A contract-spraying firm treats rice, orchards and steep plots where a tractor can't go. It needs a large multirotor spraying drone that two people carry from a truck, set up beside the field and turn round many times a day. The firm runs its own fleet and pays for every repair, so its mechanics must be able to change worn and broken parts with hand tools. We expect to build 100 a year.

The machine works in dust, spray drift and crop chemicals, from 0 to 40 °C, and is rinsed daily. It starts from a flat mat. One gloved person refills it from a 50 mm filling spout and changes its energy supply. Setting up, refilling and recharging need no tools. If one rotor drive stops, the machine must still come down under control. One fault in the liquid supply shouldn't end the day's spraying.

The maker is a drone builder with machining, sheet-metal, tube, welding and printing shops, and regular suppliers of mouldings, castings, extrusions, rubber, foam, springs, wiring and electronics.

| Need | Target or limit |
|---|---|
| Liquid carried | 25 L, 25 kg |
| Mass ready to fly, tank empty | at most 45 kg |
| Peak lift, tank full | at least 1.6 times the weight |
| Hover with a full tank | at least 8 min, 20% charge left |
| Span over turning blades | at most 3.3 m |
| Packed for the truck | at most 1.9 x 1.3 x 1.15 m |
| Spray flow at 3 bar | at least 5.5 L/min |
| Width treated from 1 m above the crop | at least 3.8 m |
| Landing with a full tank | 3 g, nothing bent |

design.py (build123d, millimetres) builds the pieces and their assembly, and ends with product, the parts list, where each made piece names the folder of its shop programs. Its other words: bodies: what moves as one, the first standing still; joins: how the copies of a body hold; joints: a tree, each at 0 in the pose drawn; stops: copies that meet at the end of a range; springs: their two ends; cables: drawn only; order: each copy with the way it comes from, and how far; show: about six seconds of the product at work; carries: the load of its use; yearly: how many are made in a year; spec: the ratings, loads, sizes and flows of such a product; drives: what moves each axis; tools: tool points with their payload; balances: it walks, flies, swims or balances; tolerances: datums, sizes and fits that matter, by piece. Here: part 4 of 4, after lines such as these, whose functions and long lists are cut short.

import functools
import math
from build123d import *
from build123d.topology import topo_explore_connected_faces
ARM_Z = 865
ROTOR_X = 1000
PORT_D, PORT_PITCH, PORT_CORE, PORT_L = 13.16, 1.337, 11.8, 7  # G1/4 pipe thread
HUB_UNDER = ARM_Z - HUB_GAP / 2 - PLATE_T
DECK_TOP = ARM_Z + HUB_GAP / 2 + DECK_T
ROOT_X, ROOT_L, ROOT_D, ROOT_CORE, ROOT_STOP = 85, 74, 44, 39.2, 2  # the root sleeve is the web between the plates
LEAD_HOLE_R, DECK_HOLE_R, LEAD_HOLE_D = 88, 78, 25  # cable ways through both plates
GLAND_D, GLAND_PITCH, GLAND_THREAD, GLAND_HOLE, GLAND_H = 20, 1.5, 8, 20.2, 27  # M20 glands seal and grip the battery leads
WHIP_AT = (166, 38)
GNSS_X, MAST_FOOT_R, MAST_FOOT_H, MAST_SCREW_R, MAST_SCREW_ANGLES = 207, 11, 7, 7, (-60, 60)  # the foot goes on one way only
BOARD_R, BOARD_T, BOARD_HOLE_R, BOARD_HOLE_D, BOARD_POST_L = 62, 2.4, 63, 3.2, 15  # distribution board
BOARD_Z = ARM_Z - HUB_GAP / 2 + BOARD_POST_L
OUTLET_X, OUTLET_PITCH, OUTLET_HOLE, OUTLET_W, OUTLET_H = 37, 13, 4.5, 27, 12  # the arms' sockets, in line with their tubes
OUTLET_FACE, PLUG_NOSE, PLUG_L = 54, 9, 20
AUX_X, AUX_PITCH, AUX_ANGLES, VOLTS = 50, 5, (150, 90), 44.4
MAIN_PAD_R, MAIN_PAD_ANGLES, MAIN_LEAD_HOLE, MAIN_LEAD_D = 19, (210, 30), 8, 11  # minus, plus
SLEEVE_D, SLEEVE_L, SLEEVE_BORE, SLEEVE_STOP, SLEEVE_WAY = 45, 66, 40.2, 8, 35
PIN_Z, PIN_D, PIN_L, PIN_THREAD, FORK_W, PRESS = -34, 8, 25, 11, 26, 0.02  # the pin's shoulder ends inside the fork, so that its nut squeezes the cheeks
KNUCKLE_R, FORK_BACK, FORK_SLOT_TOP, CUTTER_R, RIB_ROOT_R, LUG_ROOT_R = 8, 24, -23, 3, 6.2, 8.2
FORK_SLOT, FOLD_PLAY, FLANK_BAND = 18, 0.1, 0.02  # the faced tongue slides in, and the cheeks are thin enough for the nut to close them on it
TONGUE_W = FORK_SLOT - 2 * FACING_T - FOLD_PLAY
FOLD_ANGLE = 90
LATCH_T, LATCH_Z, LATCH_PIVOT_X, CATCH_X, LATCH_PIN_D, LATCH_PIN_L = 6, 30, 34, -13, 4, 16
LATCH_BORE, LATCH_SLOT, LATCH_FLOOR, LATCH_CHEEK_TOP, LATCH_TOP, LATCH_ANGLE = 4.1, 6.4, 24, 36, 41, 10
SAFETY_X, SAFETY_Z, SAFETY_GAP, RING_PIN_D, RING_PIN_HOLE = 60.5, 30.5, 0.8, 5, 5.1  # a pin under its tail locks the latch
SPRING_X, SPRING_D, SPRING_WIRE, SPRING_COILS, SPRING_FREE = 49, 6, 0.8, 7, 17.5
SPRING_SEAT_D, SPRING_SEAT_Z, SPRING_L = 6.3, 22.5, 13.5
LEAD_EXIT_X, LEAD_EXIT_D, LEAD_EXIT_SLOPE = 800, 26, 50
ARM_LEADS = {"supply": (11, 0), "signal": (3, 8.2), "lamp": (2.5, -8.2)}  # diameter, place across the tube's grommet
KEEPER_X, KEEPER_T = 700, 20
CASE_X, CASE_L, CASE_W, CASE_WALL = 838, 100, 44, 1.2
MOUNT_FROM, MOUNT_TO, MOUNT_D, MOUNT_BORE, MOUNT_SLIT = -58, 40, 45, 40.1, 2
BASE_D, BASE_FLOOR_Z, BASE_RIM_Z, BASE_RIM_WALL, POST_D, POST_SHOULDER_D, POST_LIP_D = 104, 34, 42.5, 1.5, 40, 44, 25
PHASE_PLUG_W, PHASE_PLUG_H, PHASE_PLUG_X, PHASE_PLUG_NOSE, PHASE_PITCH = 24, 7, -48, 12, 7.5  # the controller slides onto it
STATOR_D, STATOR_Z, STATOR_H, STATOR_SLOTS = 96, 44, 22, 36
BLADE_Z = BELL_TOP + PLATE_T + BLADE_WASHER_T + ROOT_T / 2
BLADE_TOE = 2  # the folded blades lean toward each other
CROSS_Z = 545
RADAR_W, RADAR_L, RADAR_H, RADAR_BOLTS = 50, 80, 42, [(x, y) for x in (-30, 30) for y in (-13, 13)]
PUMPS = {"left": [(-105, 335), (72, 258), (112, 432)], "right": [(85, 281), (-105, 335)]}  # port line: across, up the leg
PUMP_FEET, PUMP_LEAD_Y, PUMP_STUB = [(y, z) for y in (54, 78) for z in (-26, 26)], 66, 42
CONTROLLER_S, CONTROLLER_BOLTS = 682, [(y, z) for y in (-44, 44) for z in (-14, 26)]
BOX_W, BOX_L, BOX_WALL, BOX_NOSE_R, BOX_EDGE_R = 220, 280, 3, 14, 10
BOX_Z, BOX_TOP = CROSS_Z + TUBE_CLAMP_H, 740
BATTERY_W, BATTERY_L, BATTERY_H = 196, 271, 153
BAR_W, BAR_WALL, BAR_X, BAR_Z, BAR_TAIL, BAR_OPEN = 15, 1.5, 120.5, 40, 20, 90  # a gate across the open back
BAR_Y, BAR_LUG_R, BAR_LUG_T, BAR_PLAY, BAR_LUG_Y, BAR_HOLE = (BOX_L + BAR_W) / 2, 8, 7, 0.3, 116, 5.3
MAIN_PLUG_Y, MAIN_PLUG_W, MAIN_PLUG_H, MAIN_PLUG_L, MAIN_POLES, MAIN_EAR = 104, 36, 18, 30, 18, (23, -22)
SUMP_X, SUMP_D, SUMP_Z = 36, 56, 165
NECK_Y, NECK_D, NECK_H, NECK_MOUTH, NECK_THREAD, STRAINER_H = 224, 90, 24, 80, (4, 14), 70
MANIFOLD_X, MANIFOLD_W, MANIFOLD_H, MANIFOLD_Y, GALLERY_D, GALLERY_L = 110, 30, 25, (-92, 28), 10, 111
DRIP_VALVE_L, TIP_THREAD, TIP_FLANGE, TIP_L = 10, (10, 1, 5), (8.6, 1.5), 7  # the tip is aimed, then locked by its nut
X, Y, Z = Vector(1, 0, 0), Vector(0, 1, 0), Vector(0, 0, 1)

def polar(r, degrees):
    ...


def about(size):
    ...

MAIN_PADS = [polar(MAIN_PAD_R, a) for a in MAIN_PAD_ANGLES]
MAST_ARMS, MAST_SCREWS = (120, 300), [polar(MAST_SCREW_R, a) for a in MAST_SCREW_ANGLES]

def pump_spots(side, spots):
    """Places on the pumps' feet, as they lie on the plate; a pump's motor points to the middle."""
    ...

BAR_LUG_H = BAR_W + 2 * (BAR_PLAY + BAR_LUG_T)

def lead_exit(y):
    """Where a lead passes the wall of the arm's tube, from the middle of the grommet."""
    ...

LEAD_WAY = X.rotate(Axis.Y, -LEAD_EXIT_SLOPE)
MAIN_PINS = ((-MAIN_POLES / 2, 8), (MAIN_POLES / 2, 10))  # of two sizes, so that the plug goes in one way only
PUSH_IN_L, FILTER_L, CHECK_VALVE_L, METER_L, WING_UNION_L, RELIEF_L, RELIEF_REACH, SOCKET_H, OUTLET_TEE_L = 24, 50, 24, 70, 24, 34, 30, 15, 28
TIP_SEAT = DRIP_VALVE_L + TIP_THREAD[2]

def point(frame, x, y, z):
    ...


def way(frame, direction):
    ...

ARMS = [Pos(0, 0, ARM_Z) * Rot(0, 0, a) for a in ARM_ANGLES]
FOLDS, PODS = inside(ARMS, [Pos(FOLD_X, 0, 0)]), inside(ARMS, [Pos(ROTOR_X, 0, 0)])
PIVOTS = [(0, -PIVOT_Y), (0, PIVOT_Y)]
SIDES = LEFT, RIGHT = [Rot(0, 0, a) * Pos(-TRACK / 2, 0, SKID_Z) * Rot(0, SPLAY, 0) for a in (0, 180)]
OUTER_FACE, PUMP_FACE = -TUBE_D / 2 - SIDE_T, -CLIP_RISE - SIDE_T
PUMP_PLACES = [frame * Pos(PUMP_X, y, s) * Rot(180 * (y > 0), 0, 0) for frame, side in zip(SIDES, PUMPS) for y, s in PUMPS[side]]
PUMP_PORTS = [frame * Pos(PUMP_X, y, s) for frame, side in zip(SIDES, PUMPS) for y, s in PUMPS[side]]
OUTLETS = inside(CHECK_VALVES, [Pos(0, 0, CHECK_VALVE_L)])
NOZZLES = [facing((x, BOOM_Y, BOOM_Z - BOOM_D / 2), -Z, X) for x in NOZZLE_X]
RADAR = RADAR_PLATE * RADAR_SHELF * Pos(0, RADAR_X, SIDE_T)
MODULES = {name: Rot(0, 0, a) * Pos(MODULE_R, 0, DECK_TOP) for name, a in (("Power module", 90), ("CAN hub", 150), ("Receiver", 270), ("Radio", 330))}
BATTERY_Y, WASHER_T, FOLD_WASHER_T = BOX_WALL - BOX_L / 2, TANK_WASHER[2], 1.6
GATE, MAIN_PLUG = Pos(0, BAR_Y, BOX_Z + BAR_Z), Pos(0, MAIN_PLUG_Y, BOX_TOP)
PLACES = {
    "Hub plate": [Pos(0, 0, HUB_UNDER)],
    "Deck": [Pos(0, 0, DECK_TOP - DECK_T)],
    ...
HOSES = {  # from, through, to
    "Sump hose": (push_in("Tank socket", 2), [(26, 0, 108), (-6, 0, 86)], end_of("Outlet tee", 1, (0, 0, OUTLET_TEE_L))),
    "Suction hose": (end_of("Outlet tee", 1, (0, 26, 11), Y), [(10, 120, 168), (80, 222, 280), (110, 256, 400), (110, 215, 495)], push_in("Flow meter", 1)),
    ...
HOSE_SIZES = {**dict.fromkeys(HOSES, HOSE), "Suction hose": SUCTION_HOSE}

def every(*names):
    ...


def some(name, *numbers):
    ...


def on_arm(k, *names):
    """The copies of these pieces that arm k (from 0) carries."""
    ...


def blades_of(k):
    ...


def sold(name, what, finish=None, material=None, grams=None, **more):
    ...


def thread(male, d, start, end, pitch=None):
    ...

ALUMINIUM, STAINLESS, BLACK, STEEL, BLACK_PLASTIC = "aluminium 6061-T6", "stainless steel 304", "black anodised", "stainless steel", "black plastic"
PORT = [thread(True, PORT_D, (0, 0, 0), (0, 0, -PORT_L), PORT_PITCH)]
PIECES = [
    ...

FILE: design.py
    sold("Inlet filter", "inlet filter 50 mesh, G1/4, 10 mm push-in socket", "#f08a24 plastic", "PP", 18, threads=PORT),
    sold("Check valve", "check valve 0.7 bar, G1/4 male and female, brass", "brass", "brass", 40, threads=PORT + [thread(False, PORT_D, (0, 0, CHECK_VALVE_L), (0, 0, CHECK_VALVE_L - PORT_L - 2), PORT_PITCH)]),
    sold("Push-in fitting", "push-in water fitting G1/4, 10 mm tube, acetal, 10 bar", "white plastic", "acetal", 7, threads=PORT),
    sold("Manifold fitting", "push-in water fitting G1/4, 10 mm tube, acetal, 10 bar", "red plastic", "acetal", 7, threads=PORT),
    *[sold(f"{colour} wing union", "wing-nut hose connector G1/4, 10 mm tube", f"{colour.lower()} plastic", "acetal", 8, threads=PORT) for colour in ("Grey", "Yellow")],
    sold("Relief valve", "pressure relief valve 4 bar, G1/4, two 10 mm push-in sockets", "yellow plastic", "acetal", 28, threads=PORT),
    sold("Flow meter", "turbine flow meter 1 to 15 L/min, 5 V, G1/4, 12 mm push-in socket", BLACK_PLASTIC, "acetal", 45, threads=PORT),
    sold("Tank socket", "spin-weld tank fitting, HDPE, 10 mm push-in socket", "white plastic", "HDPE", 4),
    sold("Outlet tee", "stem tee, push-in, run 10 mm, branch 12 mm, brass", "brass", "brass", 55),
    sold("Filler neck", "spin-weld filler neck, HDPE, thread 90 x 4", "white plastic", "HDPE", 36, threads=[thread(True, NECK_D, (0, 0, NECK_H), (0, 0, NECK_H - NECK_THREAD[1] - 4), NECK_THREAD[0])]),
    sold("Filler strainer", "basket strainer 80 x 70, 30 mesh", "white plastic", "PP", 12),
    sold("Filler cap", "vented screw cap 90 x 4 with seal", BLACK_PLASTIC, "PP", 44, threads=[thread(False, NECK_D, (0, 0, -NECK_THREAD[1]), (0, 0, 0), NECK_THREAD[0])]),
    sold("Drip valve", "nozzle body with anti-drip valve 0.7 bar and strainer, M6 and M10 x 1, stainless", STEEL, STEEL, 9,
         threads=[thread(True, 6, (0, 0, 0), (0, 0, -6)), thread(True, TIP_THREAD[0], (0, 0, DRIP_VALVE_L - 1), (0, 0, TIP_SEAT), TIP_THREAD[1])]),
    sold("Nozzle", "flat fan tip 110 degrees, 0.8 L/min at 3 bar, flanged, stainless", STEEL, STEEL, 1.5),
    sold("Nozzle nut", "cap nut M10 x 1 for a nozzle tip, stainless", STEEL, STEEL, 3, threads=[thread(False, TIP_THREAD[0], (0, 0, 1 - TIP_THREAD[2]), (0, 0, TIP_FLANGE[1]), TIP_THREAD[1])]),
    *[sold(name, f"polyurethane hose {d} x {bore}, 8 bar, cut to length", "#e4e1db plastic", "TPU", tube=d) for name, (d, bore) in HOSE_SIZES.items()],
]

bodies, joints, stops, springs, drives, joins, order, cables = {"frame": ["Hub plate-1"]}, [], [], [], [], [], [], []
BLADE_OPEN = 90 + BLADE_TOE
KEEPER_AWAY = 1400  # clear of the propellers
SAFETY_OUT, BAR_PIN_OUT = LATCH_PIN_L + 8, BAR_LUG_H + 8
SAFETY_FREE, BAR_PIN_FREE = SAFETY_OUT - LATCH_PIN_L / 2 + 1.5, BAR_PIN_OUT - BAR_LUG_T - 1  # drawn so far, a pin still hangs in its first lug


def put(names, source=None, travel=None, **more):
    names = [names] if isinstance(names, str) else names
    return {"put": names, **({"from": list(source), "travel": travel} if source is not None else {}), **more}


def each_own_way(names, direction, travel):
    """One step a copy; the direction is given in the piece's own coordinates."""
    return [put(name, way(PLACES[name.rpartition("-")[0]][int(name.rpartition("-")[2]) - 1], direction), travel) for name in names]


def driven(names, travel=20):
    """Screws, nuts and fittings come in along their own axis."""
    return each_own_way(names, Z, travel)

# Screws in tapped metal and the pressed pins get thread locker; threads that carry liquid get sealant; all nuts have a nylon insert.
# Filled to its 25 L mark the craft weighs 65 kg and hovers at 2,400 rpm and 4.7 N m a rotor, 90% of the rated 5.2.
# At 3,300 rpm and 8.5 N m a rotor lifts 190 N: 1.8 times the take-off weight in all.
# The fold's nut is tightened until the facings hold the arm wherever it is let go, at about 12 N m.
# Arms: each is built aside, motor first
for k, (arm, fold, pod) in enumerate(zip(ARMS, FOLDS, PODS)):
    n, out, across, has = k + 1, way(arm, X), way(arm, Y), functools.partial(on_arm, k)
    one = lambda name: f"{name}-{n}"
    rivets, blades, outers, inners, spacers, plates, washers = has("Fold rivet"), blades_of(k), has("Bearing outer ring"), has("Bearing inner ring"), has("Shaft spacer"), has("Blade plate"), has("Blade washer")
    bodies[f"arm {n}"] = rivets[4:] + has("Fold tongue", "Fold bush", "Fold facing", "Latch pin", "Latch spring", "Outer tube", "Tube grommet", "Controller case", "Speed controller", "Cable tie", "Motor mount", "Mount rivet", "Pinch screw", "Motor screw",
                                          "Pod guard", "Arm lamp", "Motor base", "Motor plug", "Bearing outer ring", "Ring spacer", "Motor stator")
    bodies[f"rotor {n}"] = has("Magnet ring", "Motor bell", "Motor shaft", "Bearing inner ring", "Shaft spacer", "Retainer washer", "Retainer screw", "Blade plate", "Hub spacer", "Hub screw", "Blade washer", "Blade spring", "Blade bush", "Blade bolt", "Blade nut")
    bodies |= {f"latch {n}": has("Latch"), f"safety {n}": has("Safety pin"), f"keeper {n}": has("Blade keeper"), f"blade {n}a": blades[:1], f"blade {n}b": blades[1:]}
    joints += [
        {"name": f"fold {n}", "type": "hinge", "on": "frame", "moves": f"arm {n}", "at": point(fold, 0, 0, PIN_Z), "axis": across, "range": [0, FOLD_ANGLE], "after": {f"safety {n}": SAFETY_FREE, f"latch {n}": LATCH_ANGLE}, "holds_by": [one("Latch"), one("Catch pin")]},
        {"name": f"latch {n}", "type": "hinge", "on": f"arm {n}", "moves": f"latch {n}", "at": point(fold, LATCH_PIVOT_X, 0, LATCH_Z), "axis": across, "range": [0, LATCH_ANGLE], "after": {f"safety {n}": SAFETY_FREE}},
        {"name": f"safety {n}", "type": "slide", "on": f"arm {n}", "moves": f"safety {n}", "at": point(fold, SAFETY_X, 0, SAFETY_Z), "axis": across, "range": [0, SAFETY_OUT], "comes_out": True},
        {"name": f"keeper {n}", "type": "slide", "on": f"arm {n}", "moves": f"keeper {n}", "at": point(arm, KEEPER_X, 0, 0), "axis": across, "range": [0, KEEPER_AWAY], "loose": True},  # pulled off and put away
        {"name": f"rotor {n}", "type": "hinge", "on": f"arm {n}", "moves": f"rotor {n}", "at": point(pod, 0, 0, STATOR_Z), "axis": Z * (-1) ** k, "after": {f"blade {n}a": BLADE_OPEN, f"blade {n}b": BLADE_OPEN}},
    ]
    for letter, name, (x, y), washer in zip("ab", blades, PIVOTS, washers[2:]):
        joints.append({"name": f"blade {n}{letter}", "type": "hinge", "on": f"rotor {n}", "moves": f"blade {n}{letter}", "at": point(pod, x, y, BLADE_Z), "axis": Z * math.copysign(1, -y), "range": [0, 2 * BLADE_OPEN], "holds_by": [washer, name]})
        stops += [{"joint": f"blade {n}{letter}", "at": angle, "between": [name, one("Hub spacer")]} for angle in (0, 2 * BLADE_OPEN)]
    stops += [{"joint": f"fold {n}", "at": angle, "between": [one("Fold tongue"), one("Fold fork")]} for angle in (0, FOLD_ANGLE)]
    stops += [{"joint": f"latch {n}", "at": 0, "between": [one("Latch"), one("Catch pin")]}, {"joint": f"latch {n}", "at": LATCH_ANGLE, "between": [one("Latch"), one("Fold tongue")]}]
    springs.append({"copy": one("Latch spring"), "from": [f"arm {n}", point(fold, SPRING_X, 0, SPRING_SEAT_Z)], "to": [f"latch {n}", point(fold, SPRING_X, 0, SPRING_SEAT_Z + SPRING_L)]})
    drives.append({"joint": f"rotor {n}", "by": [one("Motor stator"), one("Magnet ring")], "rated": 5.2, "peak": 8.5, "speed": 3300 * 6, "brake": False})
    joins += [[one(a), one(b), how] for a, b, how in (
        ("Root sleeve", "Inner tube", "glue"), ("Root cuff", "Inner tube", "glue"), ("Fold fork", "Inner tube", "glue"), ("Fold tongue", "Outer tube", "glue"), ("Catch pin", "Fold fork", "press"), ("Fold bush", "Fold tongue", "press"),
        ("Latch pin", "Fold tongue", "press"), ("Motor mount", "Outer tube", "clamp"), ("Motor stator", "Motor base", "glue"), ("Magnet ring", "Motor bell", "glue"), ("Speed controller", "Controller case", "glue"),
        ("Pod guard", "Motor base", "press"), ("Arm lamp", "Outer tube", "glue"), ("Motor plug", "Motor base", "glue"))]  # the controller is potted in its case
    joins += [[name, one("Root sleeve"), "press"] for name in has("Root pin")] + [[name, one("Fold tongue"), "glue"] for name in has("Fold facing")]  # the facings with a thin film of instant glue
    joins += [[one("Arm plug"), one("Arm outlet"), "press"]]  # held by its sprung contacts, and pulled by hand
    joins += [[one(name), "Distribution board-1", "solder"] for name in ("Arm outlet", "Arm fuse")] + [[tie, one(held), "tie"] for tie in has("Cable tie") for held in ("Controller case", "Outer tube")]  # ratchet straps
    order += [
        {"group": f"motor {n}", "steps": [
            put(one("Motor base")), put([outers[1], inners[1]], -Z, 35), put(one("Ring spacer"), -Z, 30), put(spacers[0], -Z, 30), put([outers[0], inners[0]], -Z, 15),
            put(one("Motor plug"), Z, 15), put([one("Motor stator"), one("Magnet ring")], Z, 35), put(spacers[1], Z, 20), put(one("Motor bell"), Z, 15), put(one("Motor shaft"), Z, 60), put(one("Retainer washer"), -Z, 10), put(one("Retainer screw"), -Z, 15)]},
        {"group": f"propeller {n}", "steps": [
            put(plates[0]), put(one("Hub spacer"), Z, 15), put(has("Blade bush"), Z, 15), put(washers[:2], Z, 15), *[put(name, Z, 40) for name in blades[::(-1) ** k]], put(washers[2:], Z, 15), put(has("Blade spring"), Z, 15),
            put(plates[1], Z, 15), put(has("Blade bolt"), Z, 35), put(has("Blade nut"), -Z, 15)]},
        {"group": f"controller {n}", "steps": [put(one("Controller case")), put(one("Speed controller"), -out, CASE_L + 5)]},
        {"group": f"outer arm {n}", "steps": [
            put(one("Fold tongue")), put(one("Fold bush"), across, 20), *driven(has("Fold facing"), 10), put(one("Outer tube"), out, SLEEVE_L), put(one("Tube grommet"), Z, 15), *driven(rivets[4:]), put(one("Latch spring"), Z, 20), put(one("Latch"), Z, 20), put(one("Latch pin"), across, 30),
            put(one("Motor mount"), out, 105), *driven(has("Pinch screw", "Mount rivet")), put(f"@motor {n}", Z, 15), put(has("Motor screw"), -Z, 40),
            put(f"@controller {n}", path=[list(out * -(PHASE_PLUG_NOSE + 2)), [0, 0, 45]]), put(has("Cable tie"), in_place="tied"),
            put(one("Pod guard"), -Z, 75), put(one("Arm lamp"), out, 40), put(f"@propeller {n}", Z, 20), put(has("Hub screw"), Z, 35)]},
        {"group": f"whole arm {n}", "steps": [
            put(one("Inner tube")), put(one("Fold fork"), out, SLEEVE_L), *driven(rivets[:4]), put(one("Root cuff"), -out, 200), put(one("Root sleeve"), -out, ROOT_L + 5), *driven(has("Root rivet")), put(has("Root pin"), -Z, 10),
            put(f"@outer arm {n}", out, 45), *driven(has("Fold pin"), 45), *driven(has("Fold washer", "Fold nut"), 15), put(one("Catch pin"), across, 30), put(one("Safety pin"), across, SAFETY_OUT)]},
    ]

for n, place in enumerate(PUMP_PLACES, 1):
    bodies[f"pump {n}"] = [f"Pump rotor-{n}"]
    joints.append({"name": f"pump {n}", "type": "hinge", "on": "frame", "moves": f"pump {n}", "at": point(place, 0, 95, 0), "axis": way(place, Y)})
    drives.append({"joint": f"pump {n}", "by": [f"Pump-{n}", f"Pump rotor-{n}"], "rated": 0.15, "peak": 0.3, "speed": 3000 * 6, "brake": False})

bodies |= {"gate": ["Battery bar-1", "Battery pad-1"], "gate pin": ["Bar pin-1"]}
joints += [
    {"name": "gate pin", "type": "slide", "on": "frame", "moves": "gate pin", "at": point(GATE, -BAR_X, 0, 0), "axis": Z, "range": [0, BAR_PIN_FREE], "comes_out": True},
    {"name": "gate", "type": "hinge", "on": "frame", "moves": "gate", "at": point(GATE, BAR_X, 0, 0), "axis": -Z, "range": [0, BAR_OPEN], "after": {"gate pin": BAR_PIN_FREE}},
]
stops += [{"joint": "gate", "at": angle, "between": ["Battery bar-1", "Battery box-1"]} for angle in (0, BAR_OPEN)]

joins += [[name, "Deck-1", "glue"] for name in every("Flight controller", *MODULES)]  # foam tape
joins += [["Battery pad-1", "Battery bar-1", "glue"]]
joins += [["Battery plug-1", "Main socket-1", "press"]]  # held by its sprung contacts, and pulled by hand
joins += [["Outlet tee-1", "Tank socket-1", "press"]]  # held by the socket's collet
joins += [[name, "Battery box-1", "press"] for name in every("Box nut")[:8]]
joins += [[name, "Tank-1", "press"] for name in every("Tank insert")]  # melted into blind holes
joins += [["Filler strainer-1", "Filler neck-1", "rests"]]
joins += [[name, "Tank-1", "weld"] for name in every("Tank socket", "Filler neck")]  # spin-welded
joins += [[name, "Boom tube-1", "weld"] for name in every("Boom plug", "Inlet boss", "Nozzle boss")]  # TIG, then pickled and passivated
joins += [[name, "Boom tube-1", "clamp"] for name in every("Boom clip")]
joins += [[name, f"Leg-{n // 2 + 1}", "clamp"] for n, name in enumerate(every("Leg clip"))]
joins += [[f"{name}-{n + 1}", f"Skid-{n // 2 + 1}", "press"] for name in ("Skid sleeve", "Skid plug") for n in range(4)]
joins += [[f"Tube clamp-{n + 1}", f"Cross tube-{n % 2 + 1}" if n < 8 else f"Skid-{n % 2 + 1}", "clamp"] for n in range(10)]
joins += [[name, held, "glue"] for name, held in zip(every("Cable holder"), ["Right pump plate-1"] * 2 + ["Side plate-2"] + ["Hanger plate-1"] * 2)]
joins += [[f"{name}-1", end[0], "press"] for name, (start, _, finish) in HOSES.items() for end in (start, finish)]  # held by collets or wing nuts that let go again

# Landing gear: each side is built flat, then slid onto the cross tubes
TEE_SETS = [[*range(4 * k + 1, 4 * k + 5), *(9 + 6 * k + 3 * leg for leg in (0, 1)), 21 + 2 * k, 22 + 2 * k] for k in (0, 1)]
PUMP_ENDS = [*some("Push-in fitting", 1, 2, 3), "Relief valve-1", "Push-in fitting-4"]
CROSS_SET = [9 + 3 * leg + bolt for leg in range(4) for bolt in (1, 2)]
order += [
    {"group": "left unit", "steps": [put("Side plate-1"), put("Spray controller-1", way(LEFT, X), 10), put(some("Case screw", 1, 2, 3, 4), way(LEFT, -X), 12)]},
    {"group": "right unit", "steps": [put("Radar plate-1"), put("Ground radar-1", -Z, 10), put(some("Case screw", 5, 6, 7, 8), Z, 12)]},
]
for k, (frame, side) in enumerate(zip(SIDES, PUMPS)):
    up, along, outward, pair = way(frame, Z), way(frame, Y), way(frame, -X), (2 * k + 1, 2 * k + 2)
    pumps, bolts, clips = ((1, 2, 3), (4, 5))[k], (range(1, 9), range(9, 15))[k], range(4 * k + 1, 4 * k + 5)
    order += [
        *[{"group": f"pump unit {n}", "steps": [put([f"Pump-{n}", f"Pump rotor-{n}"]), *driven([f"Inlet filter-{n}", f"Check valve-{n}", PUMP_ENDS[n - 1]], 10)]} for n in pumps],
        {"group": f"{side} side", "steps": [
            put(f"Skid-{k + 1}"), put(f"Skid tee-{pair[0]}", -along, 310), put(f"Skid tee-{pair[1]}", along, 310), put(some("Leg", *pair), up, 45), put(some("Cross tee", *pair), up, 330), put(some("Leg socket", *pair), up, 45),
            *driven(some("Tee bolt", *TEE_SETS[k]), 40), *driven(some("Tee nut", *TEE_SETS[k]), 12),
            put(some("Leg sleeve", *bolts), outward, 25), put(f"@{side} unit", outward * (-1) ** k, 50), put(("Brace plate-1", "Side plate-2")[k], outward, 20), *driven(some("Plate bolt", *bolts), 35), *driven(some("Plate nut", *bolts), 12),
            put(some("Leg clip", *clips), in_place="opened"), put(f"{side.title()} pump plate-1", outward, 20), put(some("Clip screw", *[n + 4 for n in clips]), -outward, 15), put(some("Clip nut", *[n + 4 for n in clips]), outward, 12),
            *driven(((), some("Cable holder", 1, 2, 3))[k], 30),
            *[put(f"@pump unit {n}", outward, 20) for n in pumps], put(some("Pump screw", *[4 * n - i for n in pumps for i in range(4)]), -outward, 15), put(f"Tube clamp-{9 + k}", -Y, 220),
            put(f"Skid sleeve-{pair[0]}", -along, 200), put(f"Skid sleeve-{pair[1]}", along, 200), *driven(some("Skid plug", *pair))]},
    ]

order += [
    {"group": "tank", "steps": [put("Tank-1"), *driven(every("Tank insert", "Tank socket", "Outlet tee", "Filler neck")), put("Filler strainer-1", Z, 100), put("Filler cap-1", Z, 20), put(every("Tank sleeve"), Z, 35), put(some("Tank washer", 5, 6, 7, 8), Z, 10)]},
    {"group": "cross tubes", "steps": [put(every("Cross tube")), put(some("Tube clamp", *range(1, 9)), X, 400)]},
    {"group": "hanger", "steps": [
        put("Manifold-1"), *driven(every("Manifold fitting", "Flow meter"), 10), put("Hanger plate-1", Z, 10), put(every("Manifold screw"), Z, 15),
        put(some("Tank washer", 13, 14, 15, 16), Z, 10), put(every("Rod screw"), Z, 20), put(some("Tank washer", 9, 10, 11, 12), -Z, 15), put(every("Tank rod"), -Z, 15),
        put("@cross tubes", Z, 10), put(every("Hanger bolt"), Z, 45), put(every("Hanger nut"), -Z, 12), put(some("Cable holder", 4, 5), Z, 10)]},
    {"group": "bar", "steps": [put("Battery bar-1"), put("Battery pad-1", -Y, 10)]},
    {"group": "box", "steps": [put("Battery box-1"), put(some("Box nut", *range(1, 9)), Z, 12), put("Main socket-1", Z, 10), put(some("Post screw", 5, 6), Z, 15), put(some("Box nut", 9, 10), -Z, 10)]},
    {"group": "boom", "steps": [
        put("Boom tube-1"), *driven(every("Boom plug", "Inlet boss", "Nozzle boss", "Drip valve", "Nozzle", "Nozzle nut", "Grey wing union", "Yellow wing union") + some("Push-in fitting", 5, 6), 12), put(every("Boom clip"), in_place="opened")]},
    {"group": "board", "steps": [put("Distribution board-1"), put(every("Arm fuse"), Z, 10), put(every("Arm outlet"), Z, 10)]},
    {"group": "deck", "steps": [put("Deck-1"), put(every("Deck grommet"), Z, 10), put(every("Canopy post"), Z, 10), put(some("Canopy screw", 4, 5, 6), -Z, 15)]},
    *[{"group": f"mast {n}", "steps": [put(f"Mast bracket-{n}"), put(f"Satellite antenna-{n}", Z, 10), put(some("Mast screw", 2 * n - 1, 2 * n), -Z, 10)]} for n in (1, 2)],
    put("Hub plate-1"), put(every("Plate grommet"), Z, 10), put(every("Main gland"), -Z, 15), put(every("Gland nut"), Z, 10), put(every("Box post"), -Z, 10), put(some("Post screw", 1, 2, 3, 4), Z, 15),
    *each_own_way(every("Whip antenna"), -Z, 15), put(every("Whip nut"), Z, 15), put(every("Board post"), Z, 12), put(every("Board nut"), -Z, 10), put("@board", Z, 10), put(every("Board screw"), Z, 10),
    *[put(f"@whole arm {n}", Z, 40) for n in range(1, 7)], put(every("Root screw"), -Z, 15),
    put("@box", -Z, 20), put(every("Box screw"), -Z, 15), put("@hanger", -Z, 20), put(every("Box bolt"), -Z, 50),
    put("@left side", -X, 50), put("@right side", X, 50), *driven(some("Tee bolt", *CROSS_SET), 40), *driven(some("Tee nut", *CROSS_SET), 12), put(every("Socket screw"), Z, 15),
    put("@deck", Z, 10), put(every("Deck screw"), Z, 15), put("@mast 1", Z, 10), put("@mast 2", Z, 10), put(every("Bracket screw"), Z, 15),
    *[put(f"Arm plug-{k + 1}", path=[list(way(arm, X) * (PLUG_NOSE + 1)), [0, 0, 45]]) for k, arm in enumerate(ARMS)],
    put(every("Flight controller", *MODULES), Z, 10), put("Canopy-1", Z, 170), put(some("Canopy screw", 1, 2, 3), Z, 15),
    put("@tank", path=[[0, 0, -100], [0, 600, 0]]), put(some("Tank washer", 1, 2, 3, 4), -Z, 10), put(every("Tank bolt"), -Z, 50),
    put(every("Boom plate"), Z, 10), put(every("Boom bolt"), -Z, 45), put(every("Boom nut"), Z, 12),
    put("@boom", path=[[0, 0, 45], [0, -300, 0]]), put(some("Clip screw", 1, 2, 3, 4), Z, 15), put(some("Clip nut", 1, 2, 3, 4), -Z, 10),
    *[put(f"{name}-1", in_place="threaded") for name in HOSES],
    put("Battery-1", Y, BOX_L), put("@bar", Y, 30), put("Bar bolt-1", Z, 45), put("Bar nut-1", -Z, 12), put("Bar pin-1", Z, BAR_PIN_OUT), put("Battery plug-1", Y, 25),
    *[put(f"Blade keeper-{k + 1}", way(arm, Y), 160) for k, arm in enumerate(ARMS)],
]


def lead(d, colour, *runs):
    """A cable. Each run is (body, frame, points in that frame)."""
    spots = [(body, point(frame, *p)) for body, frame, points in runs for p in points]
    steps = [(b[1] - a[1]).normalized() for a, b in zip(spots, spots[1:])]
    ways = [steps[0], *[(a + b).normalized() for a, b in zip(steps, steps[1:])], steps[-1]]
    return {"d": d, "finish": f"{colour} rubber", "through": [[body, at, along] for (body, at), along in zip(spots, ways)]}


def bow(start, heading, toward, radius, degrees=90):
    """Points of a bend that leaves the start along the heading and turns toward the other direction."""
    turns = [math.radians(a) for a in range(0, degrees + 1, 30)]
    return [tuple(Vector(*start) + heading * radius * math.sin(a) + toward * radius * (1 - math.cos(a))) for a in turns]


def twisted(phase, start, turns):
    """An arm's lead winds loosely along the tube, which gives it the slack for the fold."""
    helix = [(start + TWIST_PITCH * k / 8, *polar(TWIST_R, phase + 45 * k)) for k in range(8 * turns + 1)]
    return [(start - 20, *polar(TWIST_R, phase - 25)), *helix, (helix[-1][0] + 20, *polar(TWIST_R - 1, phase + 25)), (helix[-1][0] + 40, *polar(TWIST_R - 3, phase + 25))]


def arm_run(k, phase):
    return ("frame", ARMS[k], twisted(phase, 122, 2)), (f"arm {k + 1}", ARMS[k], [(545, *polar(TWIST_R - 3, phase - 25)), *twisted(phase, 585, 1)])


def to_gland(y):
    """Through the tube's grommet to the speed controller."""
    wall = lead_exit(y) + X * LEAD_EXIT_X
    return [tuple(wall - LEAD_WAY * 3), tuple(wall + LEAD_WAY * 2), (GLAND_X - 18, y, wall.Z + 11), (GLAND_X, y, wall.Z + 14)]


def on_deck(angle):
    """x points outward from the middle of the deck's cable hole at that angle."""
    return Rot(0, 0, angle) * Pos(DECK_HOLE_R, 0, DECK_TOP)


WORLD, DECK = Pos(0, 0, 0), Pos(0, 0, DECK_TOP)
TWIST_R, TWIST_PITCH = 11, 112
GLAND_X, OUTLET_Z = CASE_X - 6, BOARD_Z + BOARD_T + OUTLET_H / 2 - ARM_Z
CONTROLLER_GLAND = CONTROLLER_S - 60

# Rails:  44.4 V, 200 A in hover, 530 A peak: battery with its fuse > plug and main socket (35 mm2 leads) > glands > distribution board.
#         44.4 V, 32 A in hover, 87 A peak for each arm: 100 A fuse > outlet and plug (60 A, 120 A peak) > sheathed 2 x 6 mm2 cable > speed controller (120 A) > motor plug > stator.
#         44.4 V, 7 A: 10 A ceramic fuse (1,500 A breaking) and XT30 outlet > spray controller > five pump drivers (1.4 A each) and the flow meter (5 V).
#         44.4 V, 1 A: 3.15 A ceramic fuse and XT30 outlet > power module > 12 V, 2 x 5 A: flight controller and CAN hub.
# Signals: flight controller > each speed controller (CAN), which also feeds its arm lamp; receiver and radio, each with a whip;
#         CAN hub > satellite antennas, spray controller and ground radar.
# The motors are sensorless and have no brake. Stop: the remote control's kill switch disarms all drives; the battery plug isolates them.
# Each pair or multi-core lead to a box or pump is drawn as one cable, and its small keyed plug is left out
for (x, _), (pad_x, pad_y), colour in zip(MAIN_PINS, MAIN_PADS, ("black", "red")):
    plug_z, gland_z = BOX_TOP + MAIN_PLUG_H / 2, HUB_UNDER - GLAND_H
    rise = bow((pad_x, pad_y + 48, plug_z), -Y, Z, 48)
    cables += [lead(MAIN_LEAD_D, colour, ("frame", WORLD, [(x, BATTERY_Y + BATTERY_L + 8, plug_z - 70), *bow((x, 150, plug_z - 70), Y, Z, 35, 180), (x, MAIN_PLUG_Y + MAIN_PLUG_L, plug_z)])),
               lead(MAIN_LEAD_D, colour, ("frame", WORLD, [(x, MAIN_PLUG_Y - MAIN_PLUG_L, plug_z), *[(x + (pad_x - x) * f, y, z) for f, (_, y, z) in zip((0.1, 0.45, 0.85, 1), rise)], (pad_x, pad_y, gland_z), (pad_x, pad_y, BOARD_Z)]))]

SIGNAL_WAYS = [[(26, 11, 10), (34, 11, 10), (50, 22, 14)], [(26, 22, 10), (32, 22, 10), (43, 32, 11), (38, 46, 12), (14, 54, 14)], [(-26, 11, 10), (-34, 11, 10), (-50, 22, 14)]]
for k, arm in enumerate(ARMS):
    body, half_turn = f"arm {k + 1}", Rot(0, 0, 180 * (k // 3))
    (supply_d, supply_y), (signal_d, signal_y), (lamp_d, lamp_y) = ARM_LEADS.values()
    cables.append(lead(supply_d, "black", ("frame", arm, [(OUTLET_FACE + PLUG_L, 0, OUTLET_Z), (OUTLET_FACE + PLUG_L + 6, 0, OUTLET_Z)]), *arm_run(k, -90), (body, arm, [(755, 0, 1), (778, 0, 5), *to_gland(supply_y)])))
    cables.append(lead(signal_d, "grey", ("frame", DECK * half_turn, SIGNAL_WAYS[k % 3]), ("frame", on_deck(60 * k + 30), [*bow((-18, 0, 12), X, -Z, 12), (-6, 0, -4)]),
                       ("frame", arm, [(61, 31, 13), (59, 18, 9), (66, 4, 10), (84, 2, 10)]), *arm_run(k, 90), (body, arm, [(762, 8, 8), (784, 9, 7), *to_gland(signal_y)])))
    cables += [lead(4.4, "black", (body, PODS[k], [(PHASE_PLUG_X, y, BASE_FLOOR_Z + PHASE_PLUG_H / 2), (PHASE_PLUG_X + 7, y, STATOR_Z - 3)])) for y in (-PHASE_PITCH, 0, PHASE_PITCH)]
    cables.append(lead(lamp_d, "black", (body, arm, [*to_gland(lamp_y)[::-1], (792, -9, 5), (794, -9, -4), (803, -7, -9), (860, 0, -8), (ROTOR_X + MOUNT_TO - 10, 0, 0)])))

AUX_Z = BOARD_Z + BOARD_T - DECK_TOP
cables += [
    lead(5, "red", ("frame", on_deck(90), [(AUX_X - DECK_HOLE_R, 0, AUX_Z), (AUX_X - DECK_HOLE_R, 0, AUX_Z + 4), (-22, 2, -20), (-7, 5, -13), (1, 5, -3), (8, 3, 5), (20, 0, 8), (26, 0, 8)])),
    lead(4, "black", ("frame", on_deck(90), [(26, 11, 8), (20, 11, 8), (6, 16, 9)]), ("frame", DECK, [(-34, 62, 10), (-46, 40, 10), (-40, 24, 10), (-30, 22, 10), (-26, 22, 10)])),
    lead(4, "black", ("frame", on_deck(90), [(26, -11, 8), (18, -11, 9), (4, -6, 20), (-2, 20, 24)]), ("frame", on_deck(150), [(0, -34, 12), (12, -27.5, 7), (23, -27.5, 7)])),
    lead(3, "grey", ("frame", DECK, [(-26, 0, 10), (-40, 0, 10)]), ("frame", on_deck(150), [(-8, 25, 8), (10, 27.5, 7), (23, 27.5, 7)])),
    lead(3, "grey", ("frame", DECK, [(26, -22, 10), (32, -22, 10), (44, -34, 9), (36, -58, 8)]), ("frame", on_deck(270), [(8, 14, 7), (22, 5.5, 6), (29, 5.5, 6)])),
    lead(3, "grey", ("frame", DECK, [(26, 0, 10), (40, 0, 10)]), ("frame", on_deck(330), [(-6, 20, 9), (10, 12, 8), (23, 11, 8)])),
]
for a, socket in zip(MAST_ARMS, ([(6, 9, 7), (16, 16.5, 7), (23, 16.5, 7)], [(6, 7, 12), (4, 16, 24), (-20, 30, 28), (-70, 46, 28), (-130, 30, 26), (-150, 18, 20), (-168, 6, 9), (-179, 5.5, 7)])):
    arm, hole = ARMS[a // 60], on_deck(a + 30)
    cables.append(lead(2.5, "black", ("frame", arm, [(GNSS_X - 9, 6, 34), (191, 15, 33), (181, 24, 25), (172, 29, 22), (160, 35, 19), (140, 44, 14), (100, 52, 10)]), ("frame", hole, [(10, 6, -15), (2, 6, -7), (2, 6, 0), *socket])))
cables += [
    lead(2, "black", ("frame", ARMS[5], [(*WHIP_AT, -17), (*WHIP_AT, -14), (160, 39, -4), (140, 41, 0), (100, 42, 6)]), ("frame", on_deck(330), [(10, -6, -15), (3, -6, -7), (3, -6, 0), (10, -9, 7), (18, -11, 8), (23, -11, 8)])),
    lead(2, "black", ("frame", ARMS[2], [(*WHIP_AT, -17), (*WHIP_AT, -14), (160, 39, -4), (140, 41, 0), (100, 42, 6)]), ("frame", on_deck(150), [(8, -7, -14), (0, -8, -6), (-2, -8, 2), (-6, -6, 20)]),
         ("frame", DECK, [(-58, 10, 28), (-48, -40, 20)]), ("frame", on_deck(270), [(6, -14, 8), (22, -5.5, 6), (29, -5.5, 6)])),
    lead(6, "red", ("frame", on_deck(150), [(AUX_X - DECK_HOLE_R, 0, AUX_Z), *bow((AUX_X - DECK_HOLE_R, 0, AUX_Z + 4), Z, X, 18, 180), (8, 0, -58)]), ("frame", WORLD, [(-86, 44, 800), (-122, 42, 768)]), ("frame", LEFT, [(9, 40, 752), (7, 40, 732), (7, 40, CONTROLLER_S + 40)])),
    lead(4, "grey", ("frame", on_deck(150), [(23, 5.5, 7), (19, 5.5, 7), (12, 4, 5), (7, 1, -1), (8, -2, -14), (14, -5, -30), (15, -4, -58)]), ("frame", WORLD, [(-88, 54, 802), (-124, 52, 770)]), ("frame", LEFT, [(9, 48, 752), (7, 48, 732), (7, 48, CONTROLLER_S + 40)])),
    lead(4, "black", ("frame", on_deck(150), [(23, -16.5, 7), (16, -16.5, 8), (2, -18, 22), (-12, -24, 32)]), ("frame", DECK, [(0, 48, 34)]), ("frame", on_deck(30), [(-14, 14, 30), (1, 4, 16), (4, 0, 0), (8, 0, -30), (8, 0, -58)]),
         ("frame", WORLD, [(86, 46, 800), (122, 52, 772)]), ("frame", RIGHT, [(4, -50, 750), (0, -48, 700), (0, -48, 450), (0, -48, 240), (2, -44, 215)]), ("frame", RADAR, [(62, -18, -32), (66, -6, -6), (57, 0, 12), (46, 0, 15), (RADAR_L / 2, 0, 15)])),
]
for side, frame in zip(PUMPS, SIDES):
    for n, (y, s) in enumerate(pump_spots(side, [(PUMP_LEAD_Y, 0)])):
        into_pump = [(4, y, s + 34), *bow((4, y, s + 14), -Z, -X, 14), (PUMP_FACE, y, s)]
        if side == "left":
            cables.append(lead(4, "black", ("frame", LEFT, [(2, -16 + 5 * n, CONTROLLER_GLAND), (2, -16 + 5 * n, 600), (3, -22 + 5 * n, 520), *into_pump])))
        else:
            cables.append(lead(4, "black", ("frame", LEFT, [(11, -15 + 5 * n, CONTROLLER_GLAND), (11, -15 + 5 * n, 606)]), ("frame", WORLD, [(-206, -18 + 5 * n, 562), (-172, -20 + 5 * n, CROSS_Z), (0, -10 + 5 * n, CROSS_Z), (190, 22 + 5 * n, CROSS_Z)]),
                               ("frame", RIGHT, [(14, -24 - 5 * n, 545), (4, -24 - 5 * n, 505), (4, -24 - 5 * n, 450), *into_pump])))
cables.append(lead(3, "grey", ("frame", LEFT, [(11, -4, CONTROLLER_GLAND), (11, -4, 606)]), ("frame", WORLD, [(-206, -7, 562), (-172, -8, CROSS_Z - 4), (0, 4, CROSS_Z - 6), (120, 14, CROSS_Z - 6), (150, 22, 532), (156, 38, 516), (148, 58, 510), (134, 62, 510), (MANIFOLD_X + 17, 62, 510)])))

ROTORS, FOLD_JOINTS, LATCHES, SAFETIES, KEEPERS = ([f"{name} {n}" for n in range(1, 7)] for name in ("rotor", "fold", "latch", "safety", "keeper"))
BLADE_JOINTS, PUMP_JOINTS = [f"blade {n}{letter}" for n in range(1, 7) for letter in "ab"], [f"pump {n}" for n in range(1, 6)]

product = {
    "name": "Six-arm spraying drone",
    "yearly": 100,
    "pieces": {name: entry for piece in PIECES for name, entry in piece.items()},
    "bodies": bodies,
    "joins": joins,
    "joints": joints,
    "stops": stops,
    "springs": springs,
    "drives": drives,
    "balances": True,
    "tools": [{"on": "Tank-1", "at": [0, 0, 340], "payload_kg": 25}],
    "carries": [{"on": ["Tank-1"], "newtons": 250}],
    "tolerances": {name: {"general": "ISO 2768-mK", "features": [{"at": [x, y, PIN_Z - 6], "place": FLANK_BAND} for y in about(width)]}
                   for name, x, width in (("Fold fork", -KNUCKLE_R / 2, FORK_SLOT), ("Fold tongue", KNUCKLE_R / 2, TONGUE_W))},
    "cables": cables,
    "order": order,
    "show": [
        {"move": dict.fromkeys(SAFETIES, SAFETY_FREE), "seconds": 0.2},
        {"move": dict.fromkeys(LATCHES, LATCH_ANGLE), "seconds": 0.2},
        {"move": dict.fromkeys(FOLD_JOINTS, FOLD_ANGLE), "seconds": 0.8},
        {"move": dict.fromkeys(FOLD_JOINTS, 0), "seconds": 0.8},
        {"move": dict.fromkeys(LATCHES, 0), "seconds": 0.2},
        {"move": dict.fromkeys(SAFETIES, 0), "seconds": 0.2},
        {"move": dict.fromkeys(KEEPERS, KEEPER_AWAY), "seconds": 0.5},
        {"move": dict.fromkeys(BLADE_JOINTS, BLADE_OPEN), "seconds": 0.8},
        {"move": {**dict.fromkeys(ROTORS, 1440), **dict.fromkeys(PUMP_JOINTS, 1440)}, "seconds": 3, "steady": True},
    ],
    "spec": {
        "grams": 35000,
        "volts": VOLTS,
        "loads": [{"in": "Boom tube-1", "bar": 6}],
        "flows": [{"of": "water", "bar": 0, "in": [-SUMP_X, 0, SUMP_Z - 1], "out": point(PUMP_PORTS[0], 0, 0, PUMP_STUB - 15), "bore": 6},
                  {"of": "water", "bar": 4, "in": point(OUTLETS[0], 0, 0, 0), "out": point(NOZZLES[3], 0, 0, 0), "bore": 4}],
    },
}
